Hand-over after the visit to a power-line and pipeline patrol firm

They fly their own machines with their own crews and pay for every repair. They want a battery-electric unmanned helicopter that carries a steerable camera under its nose. Multicopters don't stay up long enough for them. We expect to build 120 a year across this and similar customers. Most crews will want three battery packs per aircraft.

What they asked for:
- Payload 1.5 kg, and 16.5 kg take-off mass with it. Their flight permit is written for that figure.
- Two hours in cruise, drawing 1,050 W. Packs at 44.4 V, to suit the chargers they own.
- They land on forest tracks, so the rotor disc may be 2.2 m across at most.
- Taken apart, everything goes into van racks 1,100 mm long, 280 mm wide and 550 mm high.
- One person changes the pack in two minutes, without tools.
- The camera sees from straight down to 20° above the horizon, and 130° to either side of the nose. Their camera block is given: 44 x 31 x 34 mm, 120 g.
- They patrol in rain and dust, and ask for IP54.
- Most of their damage is to blades, landing gear and tail. Crews must be able to change these in the field with pocket tools and no glue.

Money: they would pay about 25,000 euros for an aircraft with one pack. We should make it for no more than 10,000.

Our side: we have the usual light-engineering shop, with turning, milling, sheet work, welding, woodworking and several kinds of plastic printing. Regular suppliers do castings, mouldings, extrusions, gears, springs, heat treatment, coatings and circuit boards. Neither we nor our suppliers mould composites.

---

**What two hours in the air ask for**

1. **Energy.** 2 h x 1,050 W = 2,100 Wh. Twelve 60 Ah pouch cells in series give 44.4 V x 60 Ah = 2,664 Wh, so a flight uses 79%. They weigh 12 x 0.72 = 8.6 kg. With 1.5 kg of payload, 6.4 kg is left for everything else.

2. **Rotor.** Hover lifts 16.5 x 9.81 = 162 N. I choose two blades and a 1.91 m disc of 2.87 m². Ideal power is 162 N x 4.8 m/s = 0.78 kW, or about 1.3 kW at an assumed figure of merit of 0.6. At 1,250 rpm that is 10 N m. The full 2.2 m would save power, but it moves the tail back 145 mm and makes the tail piece 1.07 m long, with 30 mm of rack to spare.

3. **Load cases.** A 2 g pull-up gives 324 N of lift. A 0.305 kg blade, balanced 0.50 m out, pulls 0.305 x 0.50 x 130.9² = 2.6 kN, or 2.7 kN with its grip.

**Where 9 kg of cells can go**

4. **One main rotor and a tail rotor.** Coaxial rotors need no tail, but they double the head, which is costly to repair.

5. **Pack under the body.** The cell stack is 363 x 92 x 122 mm. Inside a body 120 wide and 138 high it would leave no room for gears. So the pack slides forward on two rails, and one winged pin holds it. The skids are screwed to the pack, so in a landing the weight of the cells doesn't pass through the body. The price is that each spare pack needs its own skids.

6. **Frame of two plates.** Two 1.5 mm plates of 7075 stand 40 mm apart and carry gearbox, servos, rails and boom. A load-bearing shell would have to be strong everywhere, and would hide what crews need to reach. Here the shells carry only light fittings, such as aerials, lamps, radar and the battery's socket.

**Turning a fast motor into a slow rotor**

7. **Two gear stages.** The 320 rpm/V motor needs 9.3 : 1. In one stage, a 17-tooth pinion at module 1 needs a wheel 161 mm across, wider than the body. Instead, 17 : 43 at module 1 is followed by 16 : 59 at module 1.5. The fast pair is hardened steel in a closed case of fluid grease. The large wheel is acetal, light and running dry. In hover its teeth carry 10 N m / 44.25 mm = 226 N, about 21 MPa in bending. I treat it as a wear part.

8. **Freewheel in the main gear.** The rotor runs on if the motor stops. A 4 mm fitted bolt ties sleeve to mast: 19.7 N m / 12 mm = 1.64 kN on each shear plane, or 131 MPa at peak torque. The CSK15 freewheel is listed at about 17 N m, below that peak, so its short-term limit has to be had from the maker.

**Holding 2.7 kN per blade**

9. **Head.** Each steel spindle flaps on a 6 mm shoulder screw in double shear, 2,700 / 56.5 = 48 MPa, against a rubber damper. A thrust bearing takes the pull while the grip turns, and passes it to an M6 screw at 2,700 / 20.1 = 134 MPa.

10. **Blades.** We can't mould carbon skins, so the blades are routed from laminated spruce. The full pull gives about 8.5 MPa at the start of the nose rebate, on average. It runs 13 mm ahead of the wood's middle, and this bending makes it about 20 MPa at the front edge. Notch and fatigue have to be added. A brass nose 5.5 mm wide brings the balance to about 23% of the chord, ahead of the quarter point, against flutter. One M5 bolt holds each blade.

11. **Swashplate.** Three servos move it, and a roller in a slotted guide keeps the lower ring from turning. The driver of the upper ring has 0.2 mm of end play at each of two pivots, so that it can't bind. That costs 0.4 / 19 = 1.2° of phase, or ±0.6°.

**A tail that comes off**

12. **Boom.** A bought 36 mm carbon tube plugs into a slit collar. A lever tightens it, and a sprung pin keeps it in if the lever loosens. The tail rotor has its own motor, so no shaft crosses the joint. It is canted 20° and lifts about 3 N in hover, which trims a balance point some 20 mm behind the mast.

**A camera close to the battery**

13. **Pod.** The pod turns with about 5 mm between it and the pack, so it can't tilt as a whole. It pans, while roll and tilt move the camera inside, behind three flat panes.

| Axis | Needs, N m | Rated / peak, N m |
|---|---|---|
| Main rotor | 10 in hover | 13.4 / 19.7 |
| Tail rotor, at half the ideal efficiency | 0.27 in hover, 0.52 at peak mast torque | 0.3 / 0.6 |
| Each servo, if a blade takes 3 N m | 2 x 3 / 0.028 / 3 x 0.018 = 1.3 | 1.2 / 3.5 |
| Pan | drag only, balanced by a knob | 0.12 / 0.24 |
| Roll | 0.2 kg x 10 mm = 0.02 | 0.05 / 0.10 |
| Tilt | 0.12 kg x 5 mm = 0.006 | 0.03 / 0.06 |

**Making 120 a year for the money**

- Body shells, pod and tail blades: sintered PA12. Moulds for so many different shells would be spread over only 120 sets a year. The body shells have a 1.2 mm wall.
- Battery case: two PC-ABS mouldings with 0.6° draft. Here the spare packs bring the numbers for a tool.
- Plates, skids, rails and brackets for the camera: laser-cut sheet, bent where needed.
- Gearbox blocks, hub, grips and boom collar: milled or turned aluminium. The bearing seats of the first gear pair are cut in one set-up.
- Steel gears: hobbed and case-hardened, with their teeth left unground.
- Bought: motors, servos, controllers, bearings, freewheel, cells, radar, radio, aerials, camera, carbon tube and glass.

**Wires**

- The pack plugs into a socket that floats on rubber. Main leads run along the side plates, and hoops on the gear guards keep them off the main gear.
- Tail wires run inside the boom to a plug at the joint. Camera wires pass through the hollow gimbal motors.

**Assembly and service**

1. Build the gearbox: bearings, layshaft, main gear, mast, lower block, then the motor on its seat.
2. Close the side plates, with their servos, on gearbox, bars and boom seats, and screw on the rails.
3. Add boards and wiring, then deck cover, swashplate and head.
4. Fit the other shells, hang the gimbal, plug in the tail, slide in the pack, and bolt on the blades.

For service, the side shells come off sideways. With the pack off, the motor lifts out with seat and pinion after three screws from below.

**Check against the brief**

- Payload 1.5 kg: to be tested. Hung on the pan axis, it lies 30 mm behind the rear pair of rubber mounts. In a 2 g pull-up these carry 2 x 14.7 x 77 / 47 = 48 N, or 24 N each in tension, while the front pair is pressed. If the rubber tears, the heads of two steel catches, screwed into the payload plate, stop the gimbal mount after 2 mm. In the same pull-up each then carries 2 x 14.7 x 77 / 50 / 2 = 23 N.
- Take-off mass 16.5 kg: not shown yet, only estimated. 4.5 kg airframe + 0.2 kg wires + 10.1 kg pack with skids + 0.7 kg pod = 15.5 kg, or 16.3 kg at full payload. That leaves 0.2 kg for sealing the electrics and for errors, so parts and sealing must be weighed before release. Metal and wood in place of moulded carbon are heavy: with cells of 0.86 kg it would be 18.0 kg. So I take cells of 0.72 kg, or 308 Wh/kg. Main motor and power board draw 75 + 18 = 93 A at their peak, which is 1.6 C, and the cells are rated for 2 C.
- Two hours: the energy is there at 1,050 W in a new pack. At 80% of its capacity 2,131 Wh are left, without reserve, so its service life has to be worked out. The cruise power is to be tested.
- 44.4 V: met.
- Disc: met, 1.91 m.
- Racks: met. With blades and tail off, the body is about 982 mm long with the clamp lever open, 247 wide and 475 high. The tail is 925 mm long, about 125 wide and 335 high, and a blade 869 long.
- Pack change: no tools, about eight turns of one pin. Without the pack the body has no legs, so it must be held or laid down. The pack stands on its own skids and needn't be lifted: one person draws the body off it, 16.3 - 10.1 = 6.2 kg at full payload, and slides it onto the next pack. Whether one person manages it in two minutes on a forest track is to be tested.
- Camera view: the angles are met, -90° to +30° and 150° to each side. With the pod panned 130° and the camera looking steeply down, the line of sight passes a skid's foot 216 mm ahead of the mast. So the feet end 168 mm ahead of it, about 11° beside the line of sight; a picture wider than 22° still shows a skid at its edge. Whether that will do is still to be asked of them. The skids reach 121 mm to the side of the balance point and 122 mm behind it. It lies some 200 mm up, so the aircraft stands on them to about 30°. The given block fits.
- IP54: missed. Rain can enter by the deck and fan slots, and leaves at the keel. Gear case, roof seam and side vents are closed, and the boards are varnished. The electrics in body, tail and gimbal must be sealed to IP54 themselves; their cooling and added weight have to be worked out.
- Field repair: pocket tools are enough, with one bolt and nut per blade, four screws per skid and two per tail blade. "No glue" is met. Skids, tail blades and the skid brackets, which bend in a hard landing, would need fresh threadlocker at each repair. So their screws have a nylon patch on the thread instead, and crews carry new ones. A broken boom is changed as a whole tail.
- Cost: not costed, so the 10,000 euros aren't shown; a full costing must come before release. Sintered shells, sheet parts, unground gears and bought drives serve it. The light cells work against it, and their price has to be worked out.
- Watch: servos over their steady rating at the highest blade load, 1.3 N m against 1.2, life of the acetal gear, and play in the driver. Stronger servos must go in unless the assumed blade load proves lower. The gear's change interval and the play's effect on control have to be worked out.

The sealed electrics aren't in the model that follows yet. I won't release it without them.

design.py (build123d, millimetres) builds the pieces and their assembly, and ends with product, the parts list, where each made piece names the folder of its shop programs. Its other words: bodies: what moves as one, the first standing still; joins: how the copies of a body hold; joints: a tree, each at 0 in the pose drawn; loops: pins that close a linkage; couples: gears, screws, belts and cables; cables: drawn only; order: each copy with the way it comes from, and how far; show: about six seconds of the product at work; bends: pressed aside as the other moves; yearly: how many are made in a year; spec: the ratings, loads, sizes and flows of such a product; drives: what moves each axis; tools: tool points with their payload; balances: it walks, flies, swims or balances. Part 1 of 5:

FILE: design.py
"""Battery-electric unmanned helicopter: two-blade main rotor, canted tail rotor, slide-in battery on skids, sensor pod.

The mast stands at x = y = 0, the nose points to -x. Shells, side plate, battery case and pod are drawn from that datum.
"""

import math
from collections import namedtuple
from functools import cache

from build123d import *


WALL, GAP = 1.2, 0.3
HALF, KEEL, CROWN, STERN_TOP, SHOULDER_R = 60, 239, 377, 360, 12
NOSE_FLOOR, NOSE_SEAM, STERN_SEAM = 278, -292, 84
NOSE_FOOT, NOSE_BROW, NOSE_CREST = (-461, 281), (-449, 343), (-362, CROWN)
NOSE_FACETS = [((-449, 42, 343), (-461, 42, 281), (-441, 60, 294)), ((-436, 60, 339), (-354, 60, 371), (-436, 50, 348)),
               ((-441, 60, 294), (-335, 60, 294), (-335, 42, NOSE_FLOOR))]
CHIN_FACETS = [((-333, 42, 278), (-321, 42, 262), (-321, 0, 262)), ((-321, 42, 262), (-318, 42, KEEL), (-318, 0, KEEL)),
               ((-335, 60, 295), (-307, 60, 271), (-321, 42, 262)), ((-307, 60, 271), (-297, 60, KEEL), (-318, 42, KEEL))]
STERN_EDGE, STERN_BEVEL = [(279, STERN_TOP), (316, 316), (266, KEEL)], 6
NICHE_HALF = 27
FLOOR_Y, RIM = 52.7, 9.5  # floor of the recesses in the flanks, width of their bevel
COVER_Y, HATCH_TOP, DECK_TOP, COVER_R = 53.9, 370.3, 342, 8
HATCH_BAY = [(-265, 278), (-106, 278), (-226, 398), (-385, 398)]
DECK_BAY = [(55, 271), (110, 271), (233, 400), (-89, 400)]
DECK_SLOPES = [(-62, CROWN), (-12, DECK_TOP), (171, DECK_TOP), (201, STERN_TOP)]
LOW_BAYS = [[(-137, 219), (133, 219), (73, 267), (-92, 267)], [(115, 219), (264, 219), (211, 267), (170, 267)]]
SIDE_WINDOW = [(198, 312), (258, 256), (300, 315), (290, 326), (211, 326)]
VENT_ROWS, VENT_PITCH, VENT = [(-85, 354), (-4, 286)], 13, (9.5, 5.5, 70)
MESH_OPENING, MESH_Y, DECK_STEP = [(66, 284), (103, 284), (122, 310), (44, 310)], 50.5, 316
LAMP, LAMP_SIZE = (-144, 353), (40, 15, 7)
TURRET_R, TURRET_TOP = 30.5, 363
AERIAL_D, AERIAL_H, AERIALS = 23, 22, [(-250, 0, 362), (270, 0, STERN_TOP)]
RADAR_PANEL, RADAR_HOLES = (54, 50), [(y, z) for y in (-22, 22) for z in (-20, 20)]
HATCH_LINE, DRAINS = 320, (43, 214)
SEAM_LIP, SEAL, MEMBRANE = (-186, -68), (4, 1), (42, 14, 0.3)  # they keep rain from the boards
FAN, FAN_X, FAN_PITCH = (35, 35, 10), -100.5, 29  # on the main speed controller

# Frame: two plates on blocks and bars
FRAME_Y, PLATE_T = 20, 1.5
PLATE_Y = FRAME_Y + PLATE_T
BAR, BAR_HOLE_Y = 8, 8
HANGER_BARS = [(-383, 287), (-350, 287)]
TRAY_BARS = [(-307, 291), (-226, 291), (-164, 291)]
BELLY_BARS = [(-270, 247), (-243, 247)]
RAIL_HALF, RAIL_NOTCH, RAIL_HOLES, RAIL_Z, RAIL_SCREW_Z = 203, 72, (96, 190), 237.7, 245.5
RAIL_W, RAIL_H, RAIL_T, RAIL_TAPER = 12, 12, 1.5, (15, 3)
LATCH_X, LATCH_D, LATCH_STUD, LATCH_BOSS_T = 124, 7, 14.5, 2.5
RAIL_SCREWS = [(s * x, RAIL_SCREW_Z) for s in (-1, 1) for x in RAIL_HOLES]
WAIST_POST, DECK_POST, STERN_POSTS = (54, 254), (11, 331), [(180, 254), (204, 254)]
POWER_AT, POWER_SIZE, POWER_HOLES = (-113, 284), (78, 56), [(x, y) for x in (-35, 35) for y in (-24, 24)]
TRAY_Z, TRAY_T, TRAY_X, TRAY_HALF = 295, 1.5, (-313, -157), 31
FLIGHT_X, FLIGHT_SIZE, FLIGHT_HOLES = -195, (68, 60), [(x, y) for x in (-21, 21) for y in (-26, 26)]
BOARD_T, BOBBIN_H = 1.6, 8
NOSE_POST_L, NOSE_SIDE_POST, SHELL_POST, BOARD_POST = 70, 37, 30, 5

# Main drive: 17 : 43 at module 1, steel on steel in a closed case of fluid grease, then 16 : 59 at module 1.5, steel on acetal
MOTOR_TEETH, LAY_TEETH, FIRST_MODULE = 17, 43, 1
PINION_TEETH, MAIN_TEETH, MAIN_MODULE = 16, 59, 1.5
BACKLASH = 0.08
LAY_X = MAIN_MODULE * (PINION_TEETH + MAIN_TEETH) / 2
MOTOR_X = LAY_X + FIRST_MODULE * (MOTOR_TEETH + LAY_TEETH) / 2
RATIO = MAIN_TEETH / PINION_TEETH * LAY_TEETH / MOTOR_TEETH
BLOCK_Z, BLOCK_T, BLOCK_SCREWS = 239, 7, (-12, 66)
GEAR_Z, GEAR_W, LAY_GEAR_Z, LAY_GEAR_W = 247, 17, 272, 8
DECK_Z, DECK_T, DECK_SCREWS = 274, 8, (-19, 25, 96, 105)
SUMP_Z, SUMP_R, SUMP_WALL, SUMP_COVER_T = 265, 25, 1.5, 1.5
MOTOR_Z, MOTOR_D, MOTOR_TOP, MOTOR_PCD = 300, 45, 372, 30
MAST_D, MAST_BORE, MAST_Z, CLUTCH_BOLT_Z = 12, 8, (241, 465), 268.5
TOWER_TOP, TOWER_HEAD, TOWER_PCD, TOP_SCREW = 372, 36, 31, 14
BOND = 0.03  # play of a ring that is set in retaining compound
BEARINGS = {"6901": (12, 24, 6), "6801": (12, 21, 5), "6900": (10, 22, 6), "6800": (10, 19, 5), "688": (8, 16, 5), "696": (6, 15, 5), "6705": (25, 32, 4), "CSK15": (15, 35, 11)}

# Swashplate and servos
SWASH_Z, SWASH_R, SWASH_ARMS, GUIDE_ANGLE, GUIDE_R = 406, 38.5, (180, 300, 60), 60, 49
PITCH_FOOT_R, DRIVER_BALL = 20, (19, 8)
BALL_HALF, SHANK = 4.5, 10  # rod end: half the ball's length, eye to shoulder
HORN_R, HORN_Z, HORN_FACE, SERVO_EAR = 18, 301, 8.8, 2.5
SERVO_BODY, SERVO_HOLES = (40, 20), [(x, y) for x in (-14, 34) for y in (-5, 5)]  # standard servo, holes 48 x 10
SERVO_X = (-SWASH_R - HORN_R, SWASH_R / 2 + HORN_R)

# Rotor head and blades
HUB_Z, CONE, PITCH = 451, 3, 4
HUB_HALF, HUB_R, HUB_BOLT_Z, PINCH_X, FLAP_R, GREASE_R = 12, 28, -15, 9.5, 15, 14
GRIP_R, GRIP_END, GRIP_HALF, FORK_R, BOLT_R, PITCH_R = (29, 50), 115, 13.5, 72, 102, 28
ARM_SCREWS, ARM_FLAT = (39, 47), 11
DRIVER_ARM_L, DRIVER_LINK_L = 25, 22
ROTOR_D, CHORD, LEAD, BLADE_T, ROOT_HALF, CHEEK_T, CHEEK_L = 1910, 64, 16, 8, 15, 3, 90
LAG = 1.4  # the blades stand a little back on their bolts
SPAN = round(ROTOR_D / 2 / math.cos(math.radians(CONE))) - BOLT_R

# Boom and tail
BOOM_D, BOOM_Z, STUB_X, BOOM_END = 36, 288, (166, 443), 1151
SEAT_X, SEAT_T, SEAT_HOLE_Z = (175, 249), 8, 22.5
COLLAR_X, COLLAR_D, CLAMP_X, CLAMP_DROP = (417, 497), 41, 456, 30
LOCK_X, LOCK_Y, LOCK_STROKE, BOOM_PLUG_D = 459, 24.5, 5, 22  # a sprung pin on the right side keeps the boom in
FAIRING_X, TAIL_SKID_X, FIN_X = 539, 1001, 1114.5
TAIL_X, TAIL_CANT, TAIL_R, TAIL_BLADES = 1200, 20, 160, 3
TAIL_BOX, TAIL_BOX_HALF, TAIL_BOX_Z, TAIL_SLEEVE = (-47, 33), COLLAR_D / 2, (-17, 14), 20
TAIL_MOTOR_H, TAIL_MOTOR_PCD, TAIL_HUB_T, TAIL_ROOT_HOLES = 21, 25, 5.5, (9.5, 17.5)
TAIL_SECTIONS = [(34, 21, 26, 5), (50, 29, 30, 4.6), (75, 29, 24, 3.8), (110, 22, 18, 2.9), (150, 12, 14, 2), (TAIL_R, 7, 13, 1.6)]  # radius, chord, angle, thickness

# Battery and skids
PACK_X, PACK_HALF, PACK_Z, PACK_WALL, PACK_BEVEL, CAP_L = (-205, 220), 49, (89, 237), 2, 8, 23.5
DRAFT = 0.6
CASE_X = (PACK_X[0] + CAP_L, PACK_X[1] - CAP_L)
PACK_RIBS = [[(-160, 227), (-117, 170), (-119, 158), (-178, 100)], [(132, 229), (120, 166), (188, 101)],
             [(-131, 228), (-71, 168), (95, 168), (108, 229)], [(-146, 99), (-91, 154), (98, 154), (152, 100)]]
PACK_FIELDS = [[(-68, 178), (84, 178), (96, 227), (-116, 227)], [(-129, 101), (136, 101), (93, 144), (-84, 144)]]
CELLS, CELL, CELL_X = 12, (363, 92, 10.2), 7.5  # they lie flat
PLUG_Z, PLUG, PLUG_FLOAT, SOCKET_L, SOCKET_MOUNTS = 225, (36, 14), 1.2, 15, (-13, 13)
SKID_X, SKID_Y, SKID_SPLAY, SKID_T, BRACKET_X, BRACKET_L = -8, 120.8, 42, 3.5, 134, 26
SKID_EDGE = [(-160, 0, 16), (160, 0, 16), (200, 54, 12), (156, 86, 8), (147, 107, 4), (-155, 107, 4), (-168, 84, 8), (-200, 54, 12)]  # short, to keep out of the camera's view
SKID_WINDOWS = [[(-184, 54), (-164, 26), (-160, 68)], [(-148, 16), (-76, 16), (-143, 81)], [(-48, 16), (35, 16), (92, 82), (92, 93), (-109, 93), (-109, 77)],
                [(64, 16), (148, 16), (125, 80)], [(163, 26), (182, 52), (158, 66)]]
SKID_SCREW_S, BRACKET_T, BRACKET_SCREW_Y = 99, 6, (27, 38)

# Gimbal and pod
PAN_X, PAN_MOTOR_Z, PAN_BAR_Z, PAN_BAR = -317, (222, 242), 207, (24, 110)
MOUNT_Z, MOUNT_FRONT, MOUNT_HALF = (251, 272), -411, 41
ISOLATORS = [(-394, -30), (-394, 30), (-347, -24), (-347, 24)]
CATCHES, CATCH_D, CATCH_STUD, CATCH_GAP = [(-344, -14), (-344, 14)], (5, 11), 4, 2  # they hold the gimbal mount if its rubber tears
HEAD_X, HEAD_Z, HANGER_T, YOKE_T, YOKE_Y = -385, 138, 10, 2, 32
POD_FRONT, POD_REAR, POD_HALF, POD_Z, POD_SEAM, POD_CROWN, POD_WALL = [(-417, 108), (-420, 192)], -221, (39, 46), (100, 192), 186, 199, 1.4
POD_BELLY, POD_RIBS = [(-409, 102), (-322, 95), (POD_REAR, 121)], range(-312, -231, 8)
POD_SCREWS = [(x, y) for x in (-392, -234) for y in (-39, 39)]

X, Y, Z = Vector(1, 0, 0), Vector(0, 1, 0), Vector(0, 0, 1)
SIDES = (-1, 1)
UP, DOWN = (Align.CENTER, Align.CENTER, Align.MIN), (Align.CENTER, Align.CENTER, Align.MAX)
THREAD_PITCH = {2: 0.4, 2.5: 0.45, 3: 0.5, 4: 0.7, 5: 0.8, 6: 1, 7: 0.75, 8: 0.75}


# ---------------------------------------------------------------- sketches, places and holes

def at(point, z=Z, x=None):
    return Plane(Vector(point), x_dir=x, z_dir=z).location


def axis_of(place):
    return Plane(place).z_dir


def polar(r, angle, z=0):
    return Vector(r * math.cos(math.radians(angle)), r * math.sin(math.radians(angle)), z)


def flank(y):
    """The plane at y, with x along the aircraft and z up."""
    return Plane.XZ.offset(-y)


def outline(points, r=0):
    """A polygon. Its corners have the radius r, or the one that a point gives as its third number."""
    with BuildSketch() as sketch:
        Polygon(*[p[:2] for p in points], align=None)
        for p in points:
            if radius := p[2] if len(p) > 2 else r:
                fillet(sketch.vertices().sort_by_distance((*p[:2], 0))[0], radius)
    return sketch.sketch


def both_halves(points):
    """Points of one half of an outline, followed by their mirror images across its first axis."""
    return [*points, *[(p[0], -p[1], *p[2:]) for p in points[::-1] if p[1]]]


def grown(points, d, closed=True):
    """An anticlockwise polygon moved outward by d, or an open line moved to its right."""
    pts, out = [Vector(*p[:2]) for p in points], []
    for k, p in enumerate(pts):
        ways = [p - pts[k - 1]] * (closed or k > 0) + [pts[(k + 1) % len(pts)] - p] * (closed or k < len(pts) - 1)
        a, b = (w.normalized().cross(Z) for w in (ways[0], ways[-1]))
        q = p + (a + b) * (d / (1 + a.dot(b)))
        out.append((q.X, q.Y))
    return out


def star(radius, lugs, r):
    """A disc with lugs, filleted where they meet."""
    with BuildSketch() as sketch:
        Circle(radius)
        for lug in lugs:
            add(outline(lug))
        fillet(sketch.vertices().filter_by(lambda v: abs(math.hypot(v.X, v.Y) - radius) < 1e-4 and sum(v in e.vertices() for e in sketch.edges().filter_by(GeomType.LINE))), r)
    return sketch.sketch


def turned(outer, inner=(), edge=0.3, sharp=()):
    """The half section of a round piece, from (diameter, z) outside and inside. Its square edges get a lead-in chamfer."""
    inner = inner or [(0, outer[0][1]), (0, outer[-1][1])]
    pts, out = [Vector(d / 2, z) for d, z in (*outer, *inner[::-1])], []
    for k, p in enumerate(pts):
        a, b = p - pts[k - 1], pts[(k + 1) % len(pts)] - p
        square = a.normalized().cross(b.normalized()).Z > 0.99 and min(a.length, b.length) > 2.9 * edge and p.X > 0 and edge and (2 * p.X, p.Y) not in sharp
        out += [p - a.normalized() * edge, p + b.normalized() * edge] if square else [p]
    return [(round(p.X, 4), round(p.Y, 4)) for p in out]


def ring(d, bore, z0, z1, edge=0.3):
    return turned([(d, z0), (d, z1)], [(bore, z0), (bore, z1)] if bore else (), edge)


def section(profile):
    return Plane.XZ * outline(profile)


def slab(x, y, z, mode=Mode.ADD):
    """A box between two values of each axis."""
    with Locations((min(x), min(y), min(z))):
        Box(abs(x[1] - x[0]), abs(y[1] - y[0]), abs(z[1] - z[0]), align=Align.MIN, mode=mode)


def peg(point, along, d, length, mode=Mode.ADD):
    with Locations(at(point, along)):
        Cylinder(d / 2, length, align=UP, mode=mode)


Bore = namedtuple("Bore", "at along d depth how through")


def bores(points, along, d, depth, how="drill", through=False):
    """Holes that start at the points. how: drill, flat (a flat floor), tap, ream or seat (bored, with a lead-in)."""
    return [Bore(Vector(p), Vector(along), d, depth, how, through) for p in points]


def pilot_depth(hole):
    return hole.depth + 3 * THREAD_PITCH[hole.d]


def drill(holes):
    for hole in holes:
        peg(hole.at, hole.along, hole.d, hole.depth, Mode.SUBTRACT)
        if hole.how == "tap" and not hole.through:
            peg(hole.at, hole.along, hole.d - THREAD_PITCH[hole.d], pilot_depth(hole), Mode.SUBTRACT)
        if hole.how == "seat":
            with Locations(at(hole.at, hole.along)):
                Cone(hole.d / 2 + 0.3, hole.d / 2, 0.3, align=UP, mode=Mode.SUBTRACT)


def threads(holes):
    return [{"male": False, "d": h.d, "pitch": THREAD_PITCH[h.d], "from": tuple(h.at), "to": tuple(h.at + h.along * h.depth)} for h in holes if h.how == "tap"]


def stud(d, start, end):
    return [{"male": True, "d": d, "pitch": THREAD_PITCH[d], "from": start, "to": end}]


def circle_of(pcd, count, z, start=45, centre=(0, 0)):
    return [polar(pcd / 2, start + k * 360 / count, z) + Vector(*centre) for k in range(count)]


def teeth(module, count):
    """An involute spur gear of 20 degrees, with a tooth on +x."""
    pitch, base = module * count / 2, module * count / 2 * math.cos(math.radians(20))
    involute = lambda r: math.tan(a := math.acos(min(base / r, 1))) - a
    half = lambda r: math.degrees((math.pi * module / 2 - BACKLASH) / (2 * pitch) + involute(pitch) - involute(r))
    root, tip = pitch - 1.25 * module, pitch + module
    foot = max(root, base)
    flank_radii = [foot, (2 * foot + tip) / 3, tip]
    with BuildSketch() as sketch:
        with BuildLine():
            for turn in (k * 360 / count for k in range(count)):
                for s in SIDES:
                    ThreePointArc(*[polar(r, turn + s * half(r)) for r in flank_radii])
                    if foot > root:
                        Line(polar(root, turn + s * half(foot)), polar(foot, turn + s * half(foot)))
                CenterArc((0, 0), tip, turn - half(tip), 2 * half(tip))
                CenterArc((0, 0), root, turn + half(foot), 360 / count - 2 * half(foot))
        make_face()
    return sketch.sketch


# ---------------------------------------------------------------- fuselage

def across(a, b):
    """The facet that stands on the line a to b of the side view."""
    return (a[0], 0, a[1]), (b[0], 0, b[1]), (b[0], 1, b[1])


def cut_facets(facets, inside, t):
    """Trims the body by planes through three points each, on both sides, t below the skin."""
    for points in facets:
        for s in SIDES:
            a, b, c = (Vector(x, s * y, z) for x, y, z in points)
            normal = (b - a).cross(c - a).normalized()
            normal *= math.copysign(1, normal.dot(a - Vector(inside)))
            if s > 0 or abs(normal.Y) > 1e-6:
                split(bisect_by=Plane(a - normal * t, z_dir=normal), keep=Keep.BOTTOM)


def arch(x0, x1, half, z0, z1, r):
    """A length of the fuselage's section: flat flanks and top, round shoulders."""
    with BuildPart() as body:
        extrude(Plane.YZ.offset(x0) * outline([(-half, z0), (half, z0), (half, z1, r), (-half, z1, r)]), x1 - x0)
    return body.part


def through(points, r=0):
    """A side view's outline, run right across the aircraft."""
    with BuildPart() as body:
        extrude(flank(0) * outline(points, r), HALF + 5, both=True)
    return body.part


def bevelled(points, t, floor=FLOOR_Y, rim=RIM, r=4):
    """What a recess with a bevelled rim takes out of both flanks."""
    slope = rim / (HALF - floor)
    layer = lambda y: grown(points, slope * (y - HALF) + t * math.hypot(1, slope))
    with BuildPart() as tool:
        for s in SIDES:
            loft([flank(s * y) * outline(layer(y), radius) for y, radius in ((floor - t, r + t), (HALF + 1, r + t + rim / 2))], ruled=True)
    return tool.part


@cache
def hatch_bay(t):
    (front, low), (rear, _) = grown(HATCH_BAY, t - RIM)[:2]
    top = HATCH_TOP - WALL - 0.1 - t
    lean = top - low
    with BuildPart() as tool:
        add(through([(front, low, 4 + t), (rear, low, 4 + t), (rear - lean + t, top - t), (rear - lean + 26, top + 16), (front - lean - 30, top + 18), (front - lean + t, top - t)]))
        add(bevelled(HATCH_BAY, t))
        add(arch(-420, -80, FLOOR_Y - t, KEEL, top, COVER_R - t - 1), mode=Mode.SUBTRACT)
    return tool.part


@cache
def deck_bay(t):
    a, b, c, d = (Vector(*p) for p in DECK_SLOPES)
    with BuildPart() as tool:
        add(through(grown(DECK_BAY, t - RIM), 4 + t))
        add(bevelled(DECK_BAY, t))
        add(through(grown([tuple(p)[:2] for p in (a + (a - b) * 0.6, b, c, d + (d - c) * 2)], t)))
    return tool.part


def deck_opening():
    with BuildPart() as tool:
        add(through(grown(DECK_BAY, 4 - RIM)))
        add(arch(-90, 240, FLOOR_Y - WALL + 0.1, KEEL, DECK_TOP + 0.2, 3), mode=Mode.INTERSECT)
    return tool.part


def hatch_opening():
    edge = grown(HATCH_BAY, -RIM - 5)
    with BuildPart() as tool:
        add(through(edge))
        slab((-420, -80), (-COVER_Y, COVER_Y), (TRAY_BARS[0][1] + 9, CROWN), Mode.INTERSECT)
    return tool.part


def nose_body(t):
    end = NOSE_SEAM - GAP / 2 + 4 * t
    with BuildPart() as chin:
        slab((-345, end), (t - HALF, HALF - t), (KEEL + t, 298))
        cut_facets(CHIN_FACETS, (end, 0, 280), t)
        slab((-350, end + 1), (-NICHE_HALF - t, NICHE_HALF + t), (KEEL - 1, NOSE_FLOOR + t), Mode.SUBTRACT)
    with BuildPart() as body:
        add(arch(NOSE_FOOT[0] - 5, end, HALF - t, NOSE_FLOOR + t, CROWN - t, SHOULDER_R - t))
        cut_facets([across(NOSE_FOOT, NOSE_BROW), across(NOSE_BROW, NOSE_CREST), *NOSE_FACETS], (-380, 0, 320), t)
        add(chin.part)
        add(hatch_bay(t), mode=Mode.SUBTRACT)
    return body.part


def waist_body(t):
    with BuildPart() as body:
        add(arch(NOSE_SEAM + GAP / 2 - t, STERN_SEAM - GAP / 2 + t, HALF - t, KEEL - t, CROWN - t, SHOULDER_R - t))
        for tool in (hatch_bay(t), deck_bay(t), bevelled(LOW_BAYS[0], t)):
            add(tool, mode=Mode.SUBTRACT)
    return body.part


def stern_body(t):
    edges = list(zip(STERN_EDGE, STERN_EDGE[1:]))
    with BuildPart() as body:
        add(arch(STERN_SEAM + GAP / 2 - t, 330, HALF - t, KEEL - t, STERN_TOP - t, SHOULDER_R - t))
        cut_facets([across((a[0] + STERN_BEVEL, a[1]), (b[0] + STERN_BEVEL, b[1])) for a, b in edges], (220, 0, 300), t)
        cut_facets([((a[0], HALF, a[1]), (b[0], HALF, b[1]), (b[0] + STERN_BEVEL, HALF - STERN_BEVEL, b[1])) for a, b in edges], (220, 0, 300), t)
        for tool in (deck_bay(t), bevelled(LOW_BAYS[1], t), bevelled(SIDE_WINDOW, t, HALF - 1.5, 2.5, 3)):
            add(tool, mode=Mode.SUBTRACT)
    return body.part


def flank_holes(points, d=3.4):
    drill(bores([(x, -HALF - 1, z) for x, z in points], Y, d, 2 * HALF + 2))


NOSE_LEAN = (Vector(NOSE_BROW[0], 0, NOSE_BROW[1]) - Vector(NOSE_FOOT[0], 0, NOSE_FOOT[1])).normalized()
NOSE_FACE = Plane(Vector(NOSE_FOOT[0], 0, NOSE_FOOT[1]) + NOSE_LEAN * 34, x_dir=-Y, z_dir=NOSE_LEAN.cross(Y))
NOSE_POST_TOP = HANGER_BARS[0][1] + BAR / 2 + NOSE_POST_L


def make_nose_shell():
    with BuildPart() as shell:
        add(nose_body(0))
        add(nose_body(WALL), mode=Mode.SUBTRACT)
        add(hatch_opening(), mode=Mode.SUBTRACT)
        with BuildSketch(NOSE_FACE.offset(-WALL / 2)):
            RectangleRounded(RADAR_PANEL[0] + 3, RADAR_PANEL[1] + 3, 5)
        extrude(amount=-WALL / 2 - 1.5)
        with BuildSketch(NOSE_FACE):
            RectangleRounded(RADAR_PANEL[0] + 0.6, RADAR_PANEL[1] + 0.6, 4.3)
        extrude(amount=-1.5, mode=Mode.SUBTRACT)
        with BuildSketch(NOSE_FACE):
            RectangleRounded(48, 33, 3)
            with Locations(*RADAR_HOLES):
                Circle(1.2)
        extrude(amount=-4, mode=Mode.SUBTRACT)
        post = Vector(HANGER_BARS[0][0], 0, NOSE_POST_TOP)
        peg(post, Z, 9, 6)
        peg(post + Z * 3, Z, 6.2, 10, Mode.SUBTRACT)
        drill(bores([post], Z, 3.4, 4))
        drill(bores([(x, y, NOSE_FLOOR - 1) for x, y in ISOLATORS], Z, 10, 4) + bores([(x, y, NOSE_FLOOR - 1) for x, y in CATCHES], Z, CATCH_D[0] + 1, 4))
        drill(bores([(PAN_X, 0, NOSE_FLOOR - 1)], Z, 12, 4))
        for s in SIDES:
            peg((TRAY_BARS[0][0], s * (PLATE_Y + NOSE_SIDE_POST), TRAY_BARS[0][1]), Y * s, 7, 1)
        flank_holes(TRAY_BARS[:1])
    return shell.part


@cache
def waist_shell():
    with BuildPart() as shell:
        add(waist_body(0))
        add(waist_body(WALL), mode=Mode.SUBTRACT)
        add(hatch_opening(), mode=Mode.SUBTRACT)
        add(deck_opening(), mode=Mode.SUBTRACT)
        with BuildSketch(Plane.XY.offset(DECK_TOP - 5)):
            Circle(TURRET_R + GAP)
            with Locations((-SWASH_R + 8, -1)):
                SlotOverall(32, 16)
        extrude(amount=40, mode=Mode.SUBTRACT)
        with BuildSketch(flank(0)):
            with Locations(*VENT_ROWS), GridLocations(VENT_PITCH, 1, 3, 1):
                SlotOverall(*VENT)
        extrude(amount=HALF + 1, both=True, mode=Mode.SUBTRACT)
        with BuildSketch(flank(0)):
            with Locations(LAMP):
                SlotOverall(LAMP_SIZE[0] - 5.6, LAMP_SIZE[1] - 4.6)
        extrude(amount=HALF + 1, both=True, mode=Mode.SUBTRACT)
        add(through([(DRAINS[0] + dx, KEEL + dz) for dx, dz in ((-1.5, -1), (1.5, -1), (1.5, 5), (-1.5, 5))], 1), mode=Mode.SUBTRACT)
        flank_holes([*TRAY_BARS[1:], WAIST_POST])
    return shell.part


SEAL_Z = CROWN - WALL - 0.7 * SEAL[1]


def make_left_shell():
    """Comes off sideways, for the servos and boards. Its lip carries the seal under the seam."""
    with BuildPart() as shell:
        add(waist_shell())
        split(bisect_by=flank(-GAP / 2), keep=Keep.TOP)
        under = CROWN - WALL
        extrude(Plane.YZ.offset(SEAM_LIP[0]) * outline([(-6, SEAL_Z - WALL), (5, SEAL_Z - WALL), (5, SEAL_Z), (-1, SEAL_Z), (-1, under + 0.5), (-6, under + 0.5)]),
                SEAM_LIP[1] - SEAM_LIP[0], dir=X)
    return shell.part


def make_right_shell():
    with BuildPart() as shell:
        add(waist_shell())
        split(bisect_by=flank(GAP / 2), keep=Keep.BOTTOM)
        with BuildSketch(flank(HALF)):  # the fan draws through these slots, and its air leaves at the open keel
            with Locations((FAN_X + 2, POWER_AT[1])), GridLocations(1, 4.5, 1, 6):
                SlotOverall(26, 3)
        extrude(amount=5, both=True, mode=Mode.SUBTRACT)
    return shell.part


def make_stern_shell():
    with BuildPart() as shell:
        add(stern_body(0))
        add(stern_body(WALL), mode=Mode.SUBTRACT)
        add(deck_opening(), mode=Mode.SUBTRACT)
        with BuildSketch(Plane.YZ.offset(258)):  # way for the boom and the battery's hooks, and outlet for the cooling air
            with Locations((0, BOOM_Z - 40)):
                SlotCenterToCenter(80, BOOM_D + 1.5, 90)
            with Locations((0, KEEL)):
                RectangleRounded(80, 28, 3)
        extrude(amount=70, mode=Mode.SUBTRACT)
        with BuildSketch(Plane.XY.offset(DECK_TOP - 3)):  # air inlet and louvres
            for x, long, wide in ((188, 7, 46), (181, 2, 72), (176.5, 2, 72)):
                with Locations((x, 0)):
                    Rectangle(long, wide)
        extrude(amount=25, mode=Mode.SUBTRACT)
        add(through([(DRAINS[1] + dx, KEEL + dz) for dx, dz in ((-1.5, -1), (1.5, -1), (1.5, 5), (-1.5, 5))], 1), mode=Mode.SUBTRACT)
        drill(bores([Vector(AERIALS[1]) + Z], -Z, 6.4, 4))
        flank_holes(STERN_POSTS)
        drill(bores([(LATCH_X, -HALF - 1, RAIL_SCREW_Z)], Y, LATCH_D + 2.5, 4))
    return shell.part


def make_hatch():
    with BuildPart() as hatch:
        add(arch(-420, -80, COVER_Y, KEEL, HATCH_TOP, COVER_R + 0.3))
        add(arch(-420, -80, COVER_Y - WALL, KEEL - 1, HATCH_TOP - WALL, COVER_R + 0.3 - WALL), mode=Mode.SUBTRACT)
        add(through(grown(HATCH_BAY, -RIM - GAP), 4), mode=Mode.INTERSECT)
        for s in SIDES:
            slab((-320, -140), (s * (COVER_Y - 0.4), s * HALF), (HATCH_LINE - 0.7, HATCH_LINE + 0.7), Mode.SUBTRACT)
        well = Vector(AERIALS[0])
        peg(well - Z * WALL, Z, AERIAL_D + 3, HATCH_TOP - well.Z + WALL)
        peg(well, Z, AERIAL_D + 0.6, 20, Mode.SUBTRACT)
        drill(bores([well], -Z, 6.4, 4))
        flank_holes(TRAY_BARS[1:])
    return hatch.part


def make_deck_cover():
    step = lambda t: both_halves([(KEEL - t, MESH_Y + WALL - t), (DECK_STEP - 2 + t / 2, MESH_Y + WALL - t), (DECK_STEP + t / 2, COVER_Y - t), (DECK_TOP - t, COVER_Y - t, 5 - t)])
    with BuildPart() as cover:
        for t, mode in ((0, Mode.ADD), (WALL, Mode.SUBTRACT)):
            extrude(Plane((0, 0, 0), x_dir=Z, z_dir=X) * outline(step(t)), 240, both=True, mode=mode)
        add(through(grown(DECK_BAY, -RIM - GAP), 4), mode=Mode.INTERSECT)
        peg((0, 0, DECK_TOP - WALL), Z, 2 * TURRET_R, TURRET_TOP - DECK_TOP + WALL)
        peg((0, 0, DECK_TOP - 5), Z, 2 * (TURRET_R - WALL), TURRET_TOP - DECK_TOP + 5 - WALL, Mode.SUBTRACT)
        with BuildSketch(Plane.XY.offset(DECK_TOP - 2)):
            Rectangle(TOWER_HEAD + 0.6, TOWER_HEAD + 0.6)
            with Locations((MOTOR_X, 0)):
                Circle(MOTOR_D / 2 + 2)
            with Locations(*[(SWASH_R / 2 + 1, s * 35) for s in SIDES]):
                Circle(8.3)
        extrude(amount=30, mode=Mode.SUBTRACT)
        for s in SIDES:
            peg((DECK_POST[0], s * (FLOOR_Y - WALL), DECK_POST[1]), Y * s, 7, 2)
        add(through(MESH_OPENING, 3), mode=Mode.SUBTRACT)
        flank_holes([DECK_POST])
    return cover.part


MESH_T, MESH_HOLE, MESH_PITCH = 0.5, 3, 4.4
MESH_HOLES = [(x, z) for row in range(6) for k in range(-9, 10)
              if abs((x := 84 + (k + row % 2 / 2) * MESH_PITCH) - 84) < 17 + 0.73 * ((z := 287.3 + row * 3.9) - 284)]


def make_vent_mesh():
    with BuildPart() as mesh:
        with BuildSketch():
            add(outline(grown(MESH_OPENING, 3), 4))
            with Locations(*MESH_HOLES):
                Circle(MESH_HOLE / 2, mode=Mode.SUBTRACT)
        extrude(amount=MESH_T)
    return mesh.part


SIDE_PANEL_T = PANEL_T = 1.5


def make_side_panel():
    with BuildPart() as panel:
        extrude(outline(grown(SIDE_WINDOW, -5), 2.5), SIDE_PANEL_T)
    return panel.part


def make_radar_panel():
    with BuildPart() as panel:
        with BuildSketch():
            RectangleRounded(*RADAR_PANEL, 4)
            with Locations(*RADAR_HOLES):
                Circle(1.2, mode=Mode.SUBTRACT)
        extrude(amount=PANEL_T)
    return panel.part


def make_lens():
    long, high, proud = LAMP_SIZE
    with BuildPart() as lens:
        with BuildSketch():
            SlotOverall(long, high)
        extrude(amount=proud)
        fillet(lens.edges().group_by(Axis.Z)[-1], 5)
        with BuildSketch():
            SlotOverall(long - 6, high - 5)
        extrude(amount=-WALL)
        peg((0, 0, -WALL), Z, 4, WALL, Mode.SUBTRACT)
        peg((0, 0, 0), Z, 3.1, proud - 2, Mode.SUBTRACT)
    return lens.part


SOCKET_WALL = PACK_X[0] - SOCKET_L - BOBBIN_H


def make_belly_plate():
    """Closes the fuselage in front of the battery. The battery's socket floats in it, on two rubber mounts."""
    front, rear, top = NOSE_SEAM + 1, PACK_X[0] - 0.5, KEEL + GAP
    wide, high = (size / 2 + PLUG_FLOAT for size in PLUG)
    with BuildPart() as plate:
        slab((front, rear), (WALL + GAP - HALF, HALF - WALL - GAP), (top - WALL, top))
        slab((front + 1, front + 1 + WALL), (-NICHE_HALF - 1, NICHE_HALF + 1), (top, NOSE_FLOOR))
        slab((rear - 30, rear), (-wide - 1.8, wide + 1.8), (PLUG_Z - high - 1.5, top))
        chamfer(plate.edges().filter_by(Axis.Y).group_by(Axis.Z)[0].sort_by(Axis.X)[0], 2.5)
        slab((SOCKET_WALL, rear), (-wide, wide), (PLUG_Z - high, PLUG_Z + high), Mode.SUBTRACT)
        slab((SOCKET_WALL + 2, rear - 3), (-16, 16), (PLUG_Z, top), Mode.SUBTRACT)
        for d, x in ((3.4, SOCKET_WALL), (6.2, SOCKET_WALL - 2.5)):
            drill(bores([(x, y, PLUG_Z) for y in SOCKET_MOUNTS], -X, d, 10))
        for s in SIDES:
            slab((BELLY_BARS[0][0] - BAR / 2, rear), (s * 16.5, s * 19), (top, BELLY_BARS[0][1] - BAR / 2 - GAP))
        for x, z in BELLY_BARS:
            for s in SIDES:
                peg((x, s * BAR_HOLE_Y, top - WALL), Z, 7, z - BAR / 2 - top + WALL)
            drill(bores([(x, s * BAR_HOLE_Y, top - WALL) for s in SIDES], Z, 3.4, 10))
    return plate.part


# ---------------------------------------------------------------- battery and skids

CAP_SPIGOT, CAP_SCREW_X, CAP_SCREW_Y, SWITCH_WAY = 7, 4, 12, (-3, 231.5)
STRAP_SCREWS = [(SKID_X + e * BRACKET_X, s * y) for e in SIDES for s in SIDES for y in BRACKET_SCREW_Y]

# The case is moulded in two halves that part at y = 0. A hook on each hangs on the frame's rails
SLOPE = math.tan(math.radians(DRAFT))
ROOM_HALF, CELL_RIBS = PACK_HALF - PACK_WALL, (-168, -100, -55, -10, 35, 80, 155, 182)
HOOK_T, HOOK_TIP, HOOK_WEB, HOOK_Z = 2.5, PLATE_Y + 4.5, PLATE_Y + RAIL_W + 0.25, RAIL_Z + RAIL_T
LATCH_FACE, LATCH_LUG_HALF, LATCH_LUG_T, LATCH_LUG_TOP = PLATE_Y + RAIL_T + LATCH_BOSS_T, 8, 3.5, RAIL_SCREW_Z + 5.4
keel_at = lambda y: PACK_Z[0] + SLOPE * abs(y)
floor_at = lambda y: keel_at(ROOM_HALF) + PACK_WALL - SLOPE * (ROOM_HALF - abs(y))
roof_at = lambda y: PACK_Z[1] - SLOPE * abs(abs(y) - HOOK_WEB)
ceiling_at = lambda y: PACK_Z[1] - PACK_WALL - SLOPE * abs(y)
hook_top_at = lambda y: HOOK_Z + HOOK_T + SLOPE * (HOOK_WEB - abs(y))
CASE_SKIN = [(0, keel_at(0)), (-PACK_HALF, keel_at(PACK_HALF), 3), (-PACK_HALF, roof_at(PACK_HALF), 3), (-HOOK_WEB - HOOK_T, roof_at(HOOK_WEB + HOOK_T)),
             (-HOOK_WEB - HOOK_T, hook_top_at(HOOK_WEB + HOOK_T), 1)]
CASE_HOOK = [(-HOOK_TIP, hook_top_at(HOOK_TIP)), (-HOOK_TIP, HOOK_Z + SLOPE * (HOOK_WEB - HOOK_TIP)), (-HOOK_WEB, HOOK_Z), (-HOOK_WEB, PACK_Z[1]), (0, roof_at(0))]
CASE_HOLES = (bores([(x, -y, keel_at(y)) for x in (SKID_X - BRACKET_X, SKID_X + BRACKET_X) for y in BRACKET_SCREW_Y], Z, 3.4, PACK_WALL + 1, through=True)
              + [h for z, way in zip(PACK_Z, (Z, -Z)) for h in bores([(x, -CAP_SCREW_Y, z) for x in (CASE_X[0] + CAP_SCREW_X, CASE_X[1] - CAP_SCREW_X)], way, 2.6, PACK_WALL + 1, through=True)])
LATCH_HOLE = bores([(LATCH_X, -LATCH_FACE - LATCH_LUG_T, RAIL_SCREW_Z)], Y, 4.3, LATCH_LUG_T, through=True)

# The cells lie on a tray over ribs and straps. Soft pads hold them down, and leave them 15 mm to swell into
STRAP, CELL_TRAY_T = (20, 88, 4), 1.5
CELL_TRAY_Z = floor_at(STRAP[1] / 2) + STRAP[2]
STACK_Z = (CELL_TRAY_Z + CELL_TRAY_T, CELL_TRAY_Z + CELL_TRAY_T + CELLS * CELL[2])
CELL_Z, CELL_ENDS = [STACK_Z[0] + (k + 0.5) * CELL[2] for k in range(CELLS)], [CELL_X + s * CELL[0] / 2 for s in SIDES]
TAB, TAB_Y, BUSBAR_T, BUSBAR_COVER_T = (2, 20, 4), 29, 1, 1
BUSBAR_AT = [(TAB_Y if k % 2 else -TAB_Y, z + CELL[2] / 2) for k, z in enumerate(CELL_Z[:-1])]
TERMINALS = [(TAB_Y, z) for z in (CELL_Z[0], CELL_Z[-1])]


def case_room(t=0):
    """The left half of the room in the case, t inside its walls."""
    return [(0, floor_at(0) + t), (t - ROOM_HALF, floor_at(ROOM_HALF) + t, 1), (t - ROOM_HALF, ceiling_at(ROOM_HALF) - t, 1), (0, ceiling_at(0) - t)]


def case_length(points):
    """A section run along the case; its ends lean by the draft."""
    with BuildPart() as body:
        extrude(Plane.YZ.offset(CASE_X[0]) * outline(points), CASE_X[1] - CASE_X[0], dir=X)
        cut_facets([((x, 0, 0), (x, 0, 1), (x + s * SLOPE * PACK_HALF, PACK_HALF, 0)) for x, s in zip(CASE_X, (1, -1))], (0, 0, 0), 0)
    return body.part


def drafted_rib(x, z, y, half):
    """Stands along y from y[0] to y[1], between the heights z; half is half its thickness at y[1]."""
    with BuildPart() as rib:
        loft([flank(at_y) * outline([(x + e * (half + grow), level + s * grow) for e, level, s in ((-1, z[0], -1), (1, z[0], -1), (1, z[1], 1), (-1, z[1], 1))])
              for at_y, grow in ((y[0], SLOPE * abs(y[1] - y[0])), (y[1], 0))], ruled=True)
    return rib.part


def pack_beads(t):
    """The beads on the left flank, or, t further in, the hollows behind them."""
    base, crest = t + 0.2 - PACK_HALF, t - 1.6 - PACK_HALF
    short = lambda end, toward: tuple(Vector(*end) + (Vector(*toward) - Vector(*end)).normalized() * t)[:2]
    with BuildPart() as beads:
        for rib in PACK_RIBS:
            line = [short(*rib[:2]), *rib[1:-1], short(rib[-1], rib[-2])]
            loft([flank(y) * outline(grown(line, w, False) + grown(line, -w, False)[::-1]) for y, w in ((base, 2.8), (crest, 1))], ruled=True)
        for field in PACK_FIELDS:
            for s, mode in ((1, Mode.ADD), (-1, Mode.SUBTRACT)):
                loft([flank(y) * outline(grown(field, s * w), 4.5 + s * w) for y, w in ((base, 2.8), (crest, 1))], ruled=True, mode=mode)
    return beads.part


@cache
def case_half(latch):
    with BuildPart() as case:
        add(case_length(CASE_SKIN + CASE_HOOK))
        extrude(Plane.YZ.offset(CASE_X[0]) * outline(case_room()), CASE_X[1] - CASE_X[0], dir=X, mode=Mode.SUBTRACT)
        add(pack_beads(0))
        add(pack_beads(PACK_WALL), mode=Mode.SUBTRACT)
        for x in CELL_RIBS:
            add(drafted_rib(x, (floor_at(0) - 0.2, CELL_TRAY_Z - SLOPE * (ROOM_HALF - 1)), (-ROOM_HALF - 0.5, 0), 0.5))
        ramp = lambda up: outline([(CASE_X[0] - 1, HOOK_Z - 1), (CASE_X[0] + 14, HOOK_Z - 1 + up), (CASE_X[0] - 1, HOOK_Z + 1.4 + up)])
        loft([flank(-HOOK_WEB) * ramp(0), flank(1 - HOOK_TIP) * ramp(0.15)], ruled=True, mode=Mode.SUBTRACT)  # leads the rail in
        if latch:
            front, rear = LATCH_X - LATCH_LUG_HALF, LATCH_X + LATCH_LUG_HALF
            lug = [(front, HOOK_Z + 1), (rear, HOOK_Z + 1), (rear, LATCH_LUG_TOP, 4), (front, LATCH_LUG_TOP, 4)]
            extrude(flank(-LATCH_FACE) * outline(lug), LATCH_LUG_T, dir=-Y)
            drill(LATCH_HOLE)
    return case.part


def make_left_case():
    with BuildPart() as case:
        add(case_half(True))
        drill(CASE_HOLES)
    return case.part


def make_right_case():
    with BuildPart() as case:
        add(case_half(False))
        drill(CASE_HOLES)
        mirror(about=Plane.XZ, mode=Mode.REPLACE)
    return case.part


def battery_cap(way, reach):
    """The cap at the battery's front (-1) or rear (1) end; its stops reach in to the cells. It is bedded in non-setting sealant, and unscrews to change them."""
    end, seam = PACK_X[way > 0], CASE_X[way > 0]
    plan = lambda t, x: both_halves([(x, PACK_HALF - t), (end - way * (PACK_BEVEL + 0.4 * t), PACK_HALF - t), (end - way * t, PACK_HALF - PACK_BEVEL - 0.4 * t)])
    with BuildPart() as cap:
        extrude(Plane.YZ.offset(min(end, seam)) * outline([(s * PACK_HALF, z) for s, z in zip((-1, 1, 1, -1), sorted(PACK_Z * 2))], 3), CAP_L)
        extrude(outline(plan(0, seam)), 300, mode=Mode.INTERSECT)
        spigot = case_room(0.1)
        extrude(Plane.YZ.offset(min(seam, seam - CAP_SPIGOT * way)) * outline(spigot + [(-p[0], *p[1:]) for p in spigot[2:0:-1]]), CAP_SPIGOT, dir=X)
        extrude(Plane.XY.offset(PACK_Z[0] + 4) * outline(plan(3.6, seam - 10 * way)), PACK_Z[1] - PACK_Z[0] - 8, mode=Mode.SUBTRACT)
        extrude(Plane.XY.offset(PACK_Z[0] + PACK_WALL) * outline(plan(PACK_WALL, seam + 2 * way)), PACK_Z[1] - PACK_Z[0] - 2 * PACK_WALL, mode=Mode.SUBTRACT)
        for z, inward in zip(PACK_Z, (1, -1)):
            for s in SIDES:
                slab((seam - CAP_SPIGOT * way, seam - way), (s * CAP_SCREW_Y - 3.5, s * CAP_SCREW_Y + 3.5), (z + inward * 3, z + inward * 11))
                peg((seam - way * CAP_SCREW_X, s * CAP_SCREW_Y, z), Z * inward, 1.7, 10.2, Mode.SUBTRACT)
        for s in SIDES:
            slab((reach, reach + 2.4 * way), (s * (TAB_Y + TAB[1] / 2), s * (PACK_HALF - 3)), STACK_Z)
    return cap.part


BUFFER, BUFFER_AT = (6, 4), (9 - RAIL_HALF, PLATE_Y + 6.5)
SHELF_Z = RAIL_Z - 0.85 * BUFFER[1]


def make_front_cap():
    """Two ramps in its top lead the rails in. At the end of the slide they ride under the rails' buffers, which press the hooks onto the rails."""
    shelf = [(PACK_X[0] - 1, SHELF_Z - 2), (BUFFER_AT[0] - 5, SHELF_Z), (BUFFER_AT[0] + 4, SHELF_Z), (CASE_X[0] - 0.5, PACK_Z[1]), (PACK_X[0] - 1, PACK_Z[1])]
    with BuildPart() as cap:
        add(battery_cap(-1, CELL_ENDS[0] - TAB[0] - BUSBAR_T - BUSBAR_COVER_T - 0.1))
        for s in SIDES:
            slab((PACK_X[0] + 1, CASE_X[0]), (s * (PLATE_Y - 2), s * (HOOK_WEB + 4.5)), (SHELF_Z - 3.5, PACK_Z[1] - 1))
            extrude(flank(s * PLATE_Y) * outline(shelf), HOOK_WEB + 3 - PLATE_Y, dir=Y * s, mode=Mode.SUBTRACT)
        for grow, depth, mode in ((1.6, 10, Mode.ADD), (0.1, 12, Mode.SUBTRACT)):
            slab((PACK_X[0], PACK_X[0] + depth), (-PLUG[0] / 2 - grow, PLUG[0] / 2 + grow), (PLUG_Z - PLUG[1] / 2 - grow, PLUG_Z + PLUG[1] / 2 + grow), mode)
        slab((PACK_X[0] + 4.5, PACK_X[0] + 11), (-13, 15), (PLUG_Z - PLUG[1] / 2 - 2, PLUG_Z), Mode.SUBTRACT)  # way for the plug's leads
    return cap.part


SWITCH_Z, RELIEF_Z, RELIEF_D = 220, 130, 20


def make_rear_cap():
    """A collar guards the pack switch. A membrane over the opening lets the pack breathe, and bursts if a cell gasses."""
    with BuildPart() as cap:
        add(battery_cap(1, CELL_ENDS[1] + 0.1))
        peg((PACK_X[1], 0, SWITCH_Z), -X, 13, 4)
        peg((PACK_X[1], 0, SWITCH_Z), X, 20, 9.5)
        drill(bores([(PACK_X[1], 0, SWITCH_Z)], X, 17, 10) + bores([(PACK_X[1], 0, SWITCH_Z)], -X, 7.2, 4) + bores([(PACK_X[1], 0, RELIEF_Z)], -X, RELIEF_D, 4))
    return cap.part


PAD_L, PAD_T, TOP_PAD = CELL[0] - 20, 1.5, (21, 20)  # the pads are squeezed by about 30%


def make_cell_pad():
    with BuildPart() as pad:
        with BuildSketch():
            RectangleRounded(PAD_L, CELLS * CELL[2] - 10, 5)
        extrude(amount=PAD_T)
    return pad.part


def make_swelling_pad():
    """Open-cell foam, which gives down to a sixth of its height."""
    with BuildPart() as pad:
        with BuildSketch():
            Rectangle(PAD_L, TOP_PAD[0])
        extrude(amount=TOP_PAD[1])
    return pad.part


def make_cell_tray():
    with BuildPart() as tray:
        with BuildSketch():
            RectangleRounded(*CELL[:2], 2)
        extrude(amount=CELL_TRAY_T)
    return tray.part


BUSBAR, CARRIER_T = (TAB[1], CELL[2] + TAB[2]), TAB[0] + BUSBAR_T


def make_busbar():
    with BuildPart() as bar:
        with BuildSketch():
            RectangleRounded(*BUSBAR, 1.5)
        extrude(amount=BUSBAR_T)
    return bar.part


def stack_end():
    """The front of the stack of cells, notched for the cap's screw bosses."""
    half = [(CAP_SCREW_Y + 4, STACK_Z[0] + 3.5), (CAP_SCREW_Y + 4, STACK_Z[0]), (CELL[1] / 2 - 1, STACK_Z[0]), (CELL[1] / 2 - 1, STACK_Z[1])]
    return outline(half + [(-y, z) for y, z in half[::-1]], 1)


def make_busbar_carrier():
    """Walls each busbar off from the next, and stretches as the cells swell."""
    with BuildPart() as carrier:
        with BuildSketch():
            add(stack_end())
            for places, high in ((BUSBAR_AT, BUSBAR[1]), (TERMINALS, TAB[2])):
                with Locations(*places):
                    Rectangle(TAB[1] + 0.6, high + 0.6, mode=Mode.SUBTRACT)
        extrude(amount=CARRIER_T)
    return carrier.part


def make_busbar_cover():
    """Only the balance wires and the two main leads pass it."""
    with BuildPart() as cover:
        with BuildSketch():
            add(stack_end())
            for places, d in ((BUSBAR_AT, 2.2), (TERMINALS, 4.8)):
                with Locations(*places):
                    Circle(d / 2, mode=Mode.SUBTRACT)
        extrude(amount=BUSBAR_COVER_T)
    return cover.part


STRAP_HOLES = bores([(0, s * y, STRAP[2]) for s in SIDES for y in BRACKET_SCREW_Y], -Z, 3, STRAP[2], "tap", True)


def make_skid_strap():
    with BuildPart() as strap:
        with BuildSketch():
            RectangleRounded(*STRAP[:2], 4)
        extrude(amount=STRAP[2])
        drill(STRAP_HOLES)
    return strap.part


def make_skid():
    with BuildPart() as skid:
        with BuildSketch():
            add(outline(SKID_EDGE))
            for window in SKID_WINDOWS:
                add(outline(window, 3), mode=Mode.SUBTRACT)
            with Locations(*[(e * BRACKET_X + dx, SKID_SCREW_S) for e in SIDES for dx in (-7, 7)]):
                Circle(1.7, mode=Mode.SUBTRACT)
        extrude(amount=SKID_T)
    return skid.part


SKID_UP = Vector(0, math.sin(math.radians(SKID_SPLAY)), math.cos(math.radians(SKID_SPLAY)))
SKID_OUT = X.cross(SKID_UP)
on_skid = lambda s, out=0: Vector(0, -SKID_Y, -PACK_Z[0]) + SKID_UP * s + SKID_OUT * (SKID_T + out)  # from the battery's underside
BRACKET_HOLES = bores([(0, s * y, -BRACKET_T) for s in SIDES for y in BRACKET_SCREW_Y], Z, 3.4, BRACKET_T + 0.6, through=True)
BRACKET_TAPS = [h for turn in (0, 180) for h in bores([(on_skid(SKID_SCREW_S) + X * x).rotate(Axis.Z, turn) for x in (-7, 7)], SKID_OUT.rotate(Axis.Z, turn), 3, 5.4, "tap")]
PEG_D, PEG_L = 7, 8

def make_skid_bracket():
    """Runs across under the battery from skid to skid, so that a landing bends it and not the battery's floor."""
    yz = lambda p, r: (p.Y, p.Z, r)
    half = [(-58, 58 * SLOPE, 4), yz(on_skid(91, 8.5), 4), yz(on_skid(91), 1), yz(on_skid((PACK_Z[0] - BRACKET_T - SKID_T * SKID_OUT.Z) / SKID_UP.Z), 4.2)]
    with BuildPart() as bracket:
        extrude(Plane.YZ * outline([(0, 0), *half, *[(-y, z, r) for y, z, r in half[::-1]]]), BRACKET_L / 2, both=True)
        for turn in (0, 180):
            peg(on_skid(103, 4.4).rotate(Axis.Z, turn), -X.rotate(Axis.Z, turn), PEG_D, BRACKET_L / 2 + PEG_L)
        drill(BRACKET_HOLES + BRACKET_TAPS)
    return bracket.part


# ---------------------------------------------------------------- blades

BLEND_X = 150
BLADE_PLAN = [(25, -ROOT_HALF), (60, -LEAD), (BLEND_X, CHORD - LEAD), (25, ROOT_HALF)]
# A symmetric section of 12.5% has no pitching moment. Its brass nose brings its balance ahead of the quarter chord, so the blade neither winds up nor flutters
AEROFOIL = [(0, 0.12), (0.012, 0.33), (0.04, 0.54), (0.1, 0.78), (0.19, 0.95), (0.3, 0.995), (0.48, 0.9), (0.65, 0.7), (0.83, 0.42), (1, 0.11)]  # parts of chord and thickness
WEIGHT_X, WEIGHT_W, WEIGHT_BOND, RELIEF_R = (BLEND_X + 5, SPAN - 10), 5.5, 0.1, 1.6  # the wood at the tip backs the bond against the nose's pull
BLADE_HOLE = bores([(0, 0, BLADE_T)], -Z, 9, BLADE_T, through=True)


def blade_section(x, heights):
    with BuildSketch(Plane.YZ.offset(x)) as sketch:
        with BuildLine():
            top, bottom = ([(CHORD * u - LEAD, BLADE_T / 2 * (1 + s * h)) for (u, _), h in zip(AEROFOIL, heights)] for s in (1, -1))
            Spline(*top)
            Line(top[-1], bottom[-1])
            Spline(*bottom[::-1])
            Line(bottom[0], top[0])
        make_face()
    return sketch.sketch


def make_blade():
    full, flat = [h for _, h in AEROFOIL], [1] * len(AEROFOIL)
    back = WEIGHT_W + WEIGHT_BOND - LEAD
    with BuildPart() as blade:
        loft([blade_section(*s) for s in ((-ROOT_HALF, flat), (CHEEK_L, flat), (BLEND_X, full), (SPAN, full))], ruled=True)
        with BuildSketch(Plane.XY.offset(-1)):
            Circle(ROOT_HALF)
            a, b, c, d = BLADE_PLAN
            add(outline([(0, -ROOT_HALF), a, (2 * b[0] - a[0], 2 * b[1] - a[1]), (SPAN + 1, 2 * b[1] - a[1]), (SPAN + 1, 2 * c[1] - d[1]),
                         (2 * c[0] - d[0], 2 * c[1] - d[1]), d, (0, ROOT_HALF)]))
        extrude(amount=BLADE_T + 2, mode=Mode.INTERSECT)
        drill(BLADE_HOLE)
        with BuildSketch(Plane.XY.offset(-1)):  # the cutter runs on past the rebate's corners, and epoxy fills them
            inner, outer = WEIGHT_X[0] - WEIGHT_BOND, WEIGHT_X[1] + WEIGHT_BOND
            wide, deep = 2 * RELIEF_R + 0.4, back + RELIEF_R + 0.2
            add(outline([(inner, -LEAD - 1), (outer, -LEAD - 1), (outer, deep, RELIEF_R), (outer - wide, deep, RELIEF_R), (outer - wide, back),
                         (inner + wide, back), (inner + wide, deep, RELIEF_R), (inner, deep, RELIEF_R)]))
        extrude(amount=BLADE_T + 2, mode=Mode.SUBTRACT)
    return blade.part


def make_blade_weight():
    """The aerofoil's nose, from a drawn profile."""
    with BuildPart() as weight:
        extrude(blade_section(WEIGHT_X[0], [h for _, h in AEROFOIL]), WEIGHT_X[1] - WEIGHT_X[0], dir=X)
        split(bisect_by=flank(WEIGHT_W - LEAD), keep=Keep.TOP)
    return weight.part


CHEEK_RAMP, CHEEK_TIP = 30, 0.8
CHEEK_HOLE = bores([(0, 0, CHEEK_T)], -Z, 9, CHEEK_T, through=True)


def make_root_cheek():
    with BuildPart() as cheek:
        with BuildSketch():
            Circle(ROOT_HALF)
            add(outline(both_halves([(0, ROOT_HALF), (CHEEK_L, ROOT_HALF, 5)])))
        extrude(amount=CHEEK_T)
        cut_facets([across((CHEEK_RAMP, CHEEK_T), (CHEEK_L, CHEEK_TIP))], (0, 0, 0), 0)
        drill(CHEEK_HOLE)
    return cheek.part


TAIL_ROOT_T = 5


def tail_section(r, chord, angle, thick):
    back = [(chord * (u - 0.42), 0.4 + (thick / 2 - 0.4) * h) for u, h in ((1, 0), (0.65, 0.7), (0.3, 1), (0.08, 0.6))]
    with BuildSketch(Plane((r, 0, TAIL_ROOT_T / 2), x_dir=-Y.rotate(Axis.X, -angle), z_dir=X)) as sketch:
        with BuildLine():
            Spline(*back, (-0.42 * chord, 0), *[(u, -v) for u, v in back[::-1]])
            Line(back[0], (back[0][0], -back[0][1]))
        make_face()
    return sketch.sketch


def make_tail_blade():
    """Span along x, leading edge toward +y, thrust toward -z."""
    with BuildPart() as blade:
        loft([tail_section(*s) for s in [(22.6, 13, 0, 4.8), *TAIL_SECTIONS]])
        extrude(outline(both_halves([(5, 3, 1), (9, 6, 2), (24, 7.5, 1)])), TAIL_ROOT_T)
        drill(bores([(r, 0, 0) for r in TAIL_ROOT_HOLES], Z, 3.2, TAIL_ROOT_T))
    return blade.part


# ---------------------------------------------------------------- boom and tail

BOOM_SEAT = BOOM_D + 0.1  # a glue line, or the clamp's travel
COLLAR_L, LUG, SLIT, SLIT_SAW = COLLAR_X[1] - COLLAR_X[0], (20, 16, 7), 1.5, 80
LUG_X = CLAMP_X - COLLAR_X[0]
SLIT_START = (LUG_X + 10, -BOOM_D / 2 - SLIT_SAW / 2 + 7)
COLLAR_PIN_X, SEAM_X, SEAM_W, SEAM_DEEP = (9, 19), 26, 1, 0.4
COLLAR_HOLES = (bores([(LUG_X, -LUG[1] / 2, -CLAMP_DROP)], Y, 5.3, LUG[1] / 2, through=True) + bores([(LUG_X, LUG[1] / 2, -CLAMP_DROP)], -Y, 5, LUG[1] / 2, "tap", True)
                + [h for s in SIDES for h in bores([(x, s * COLLAR_D / 2, 0) for x in COLLAR_PIN_X], Y * -s, 3, 4, "tap", True)]
                + bores([(LUG_X, 0, COLLAR_D / 2)], -Z, 3, 4, "tap", True))  # the last takes the screw that keys the boom
LOCK_HOLE = bores([(LOCK_X - COLLAR_X[0], LOCK_Y, 0)], -Y, 8, 8, "tap", True)


def make_boom_collar():
    with BuildPart() as collar:
        revolve(Plane.XZ * outline([(z, r) for r, z in ring(COLLAR_D, BOOM_SEAT, 0, COLLAR_L)]), Axis.X)
        revolve(Plane.XZ * outline([(SEAM_X + x, COLLAR_D / 2 + r) for x, r in ((0, -SEAM_DEEP), (SEAM_W, -SEAM_DEEP), (SEAM_W, 1), (0, 1))]), Axis.X, mode=Mode.SUBTRACT)
        lug = [(-LUG[1] / 2, 0), (-LUG[1] / 2, -CLAMP_DROP - LUG[2], 2), (LUG[1] / 2, -CLAMP_DROP - LUG[2], 2), (LUG[1] / 2, 0)]
        extrude(Plane.YZ.offset(LUG_X - LUG[0] / 2) * star(COLLAR_D / 2, [lug, [(0, -7), (LOCK_Y, -7, 1), (LOCK_Y, 7, 1), (0, 7)]], 5.2), LUG[0], dir=X)
        peg((0, 0, 0), X, BOOM_SEAT, COLLAR_L, Mode.SUBTRACT)
        with BuildSketch(flank(0)):
            with Locations((SLIT_START[0] + COLLAR_L / 2, SLIT_START[1])):
                SlotCenterToCenter(COLLAR_L, SLIT_SAW)
        extrude(amount=SLIT / 2, both=True, mode=Mode.SUBTRACT)
        drill(COLLAR_HOLES + LOCK_HOLE)
    return collar.part


LEVER_T, JAM_NUT_T = 8, 2.5
LEVER_HOLE = bores([(0, 0, LEVER_T)], -Z, 5.1, LEVER_T, through=True)


def make_clamp_lever():
    """A jam nut locks it on the clamp's screw, at the angle where the collar is tight."""
    with BuildPart() as lever:
        with BuildSketch():
            Circle(7.2)
            add(outline([(0, 3), (-44, 6, 6), (-65, -7, 1.5), (-62, -11, 1.5), (-42, 0, 4), (0, -3)]))
        extrude(amount=LEVER_T)
        drill(LEVER_HOLE)
    return lever.part
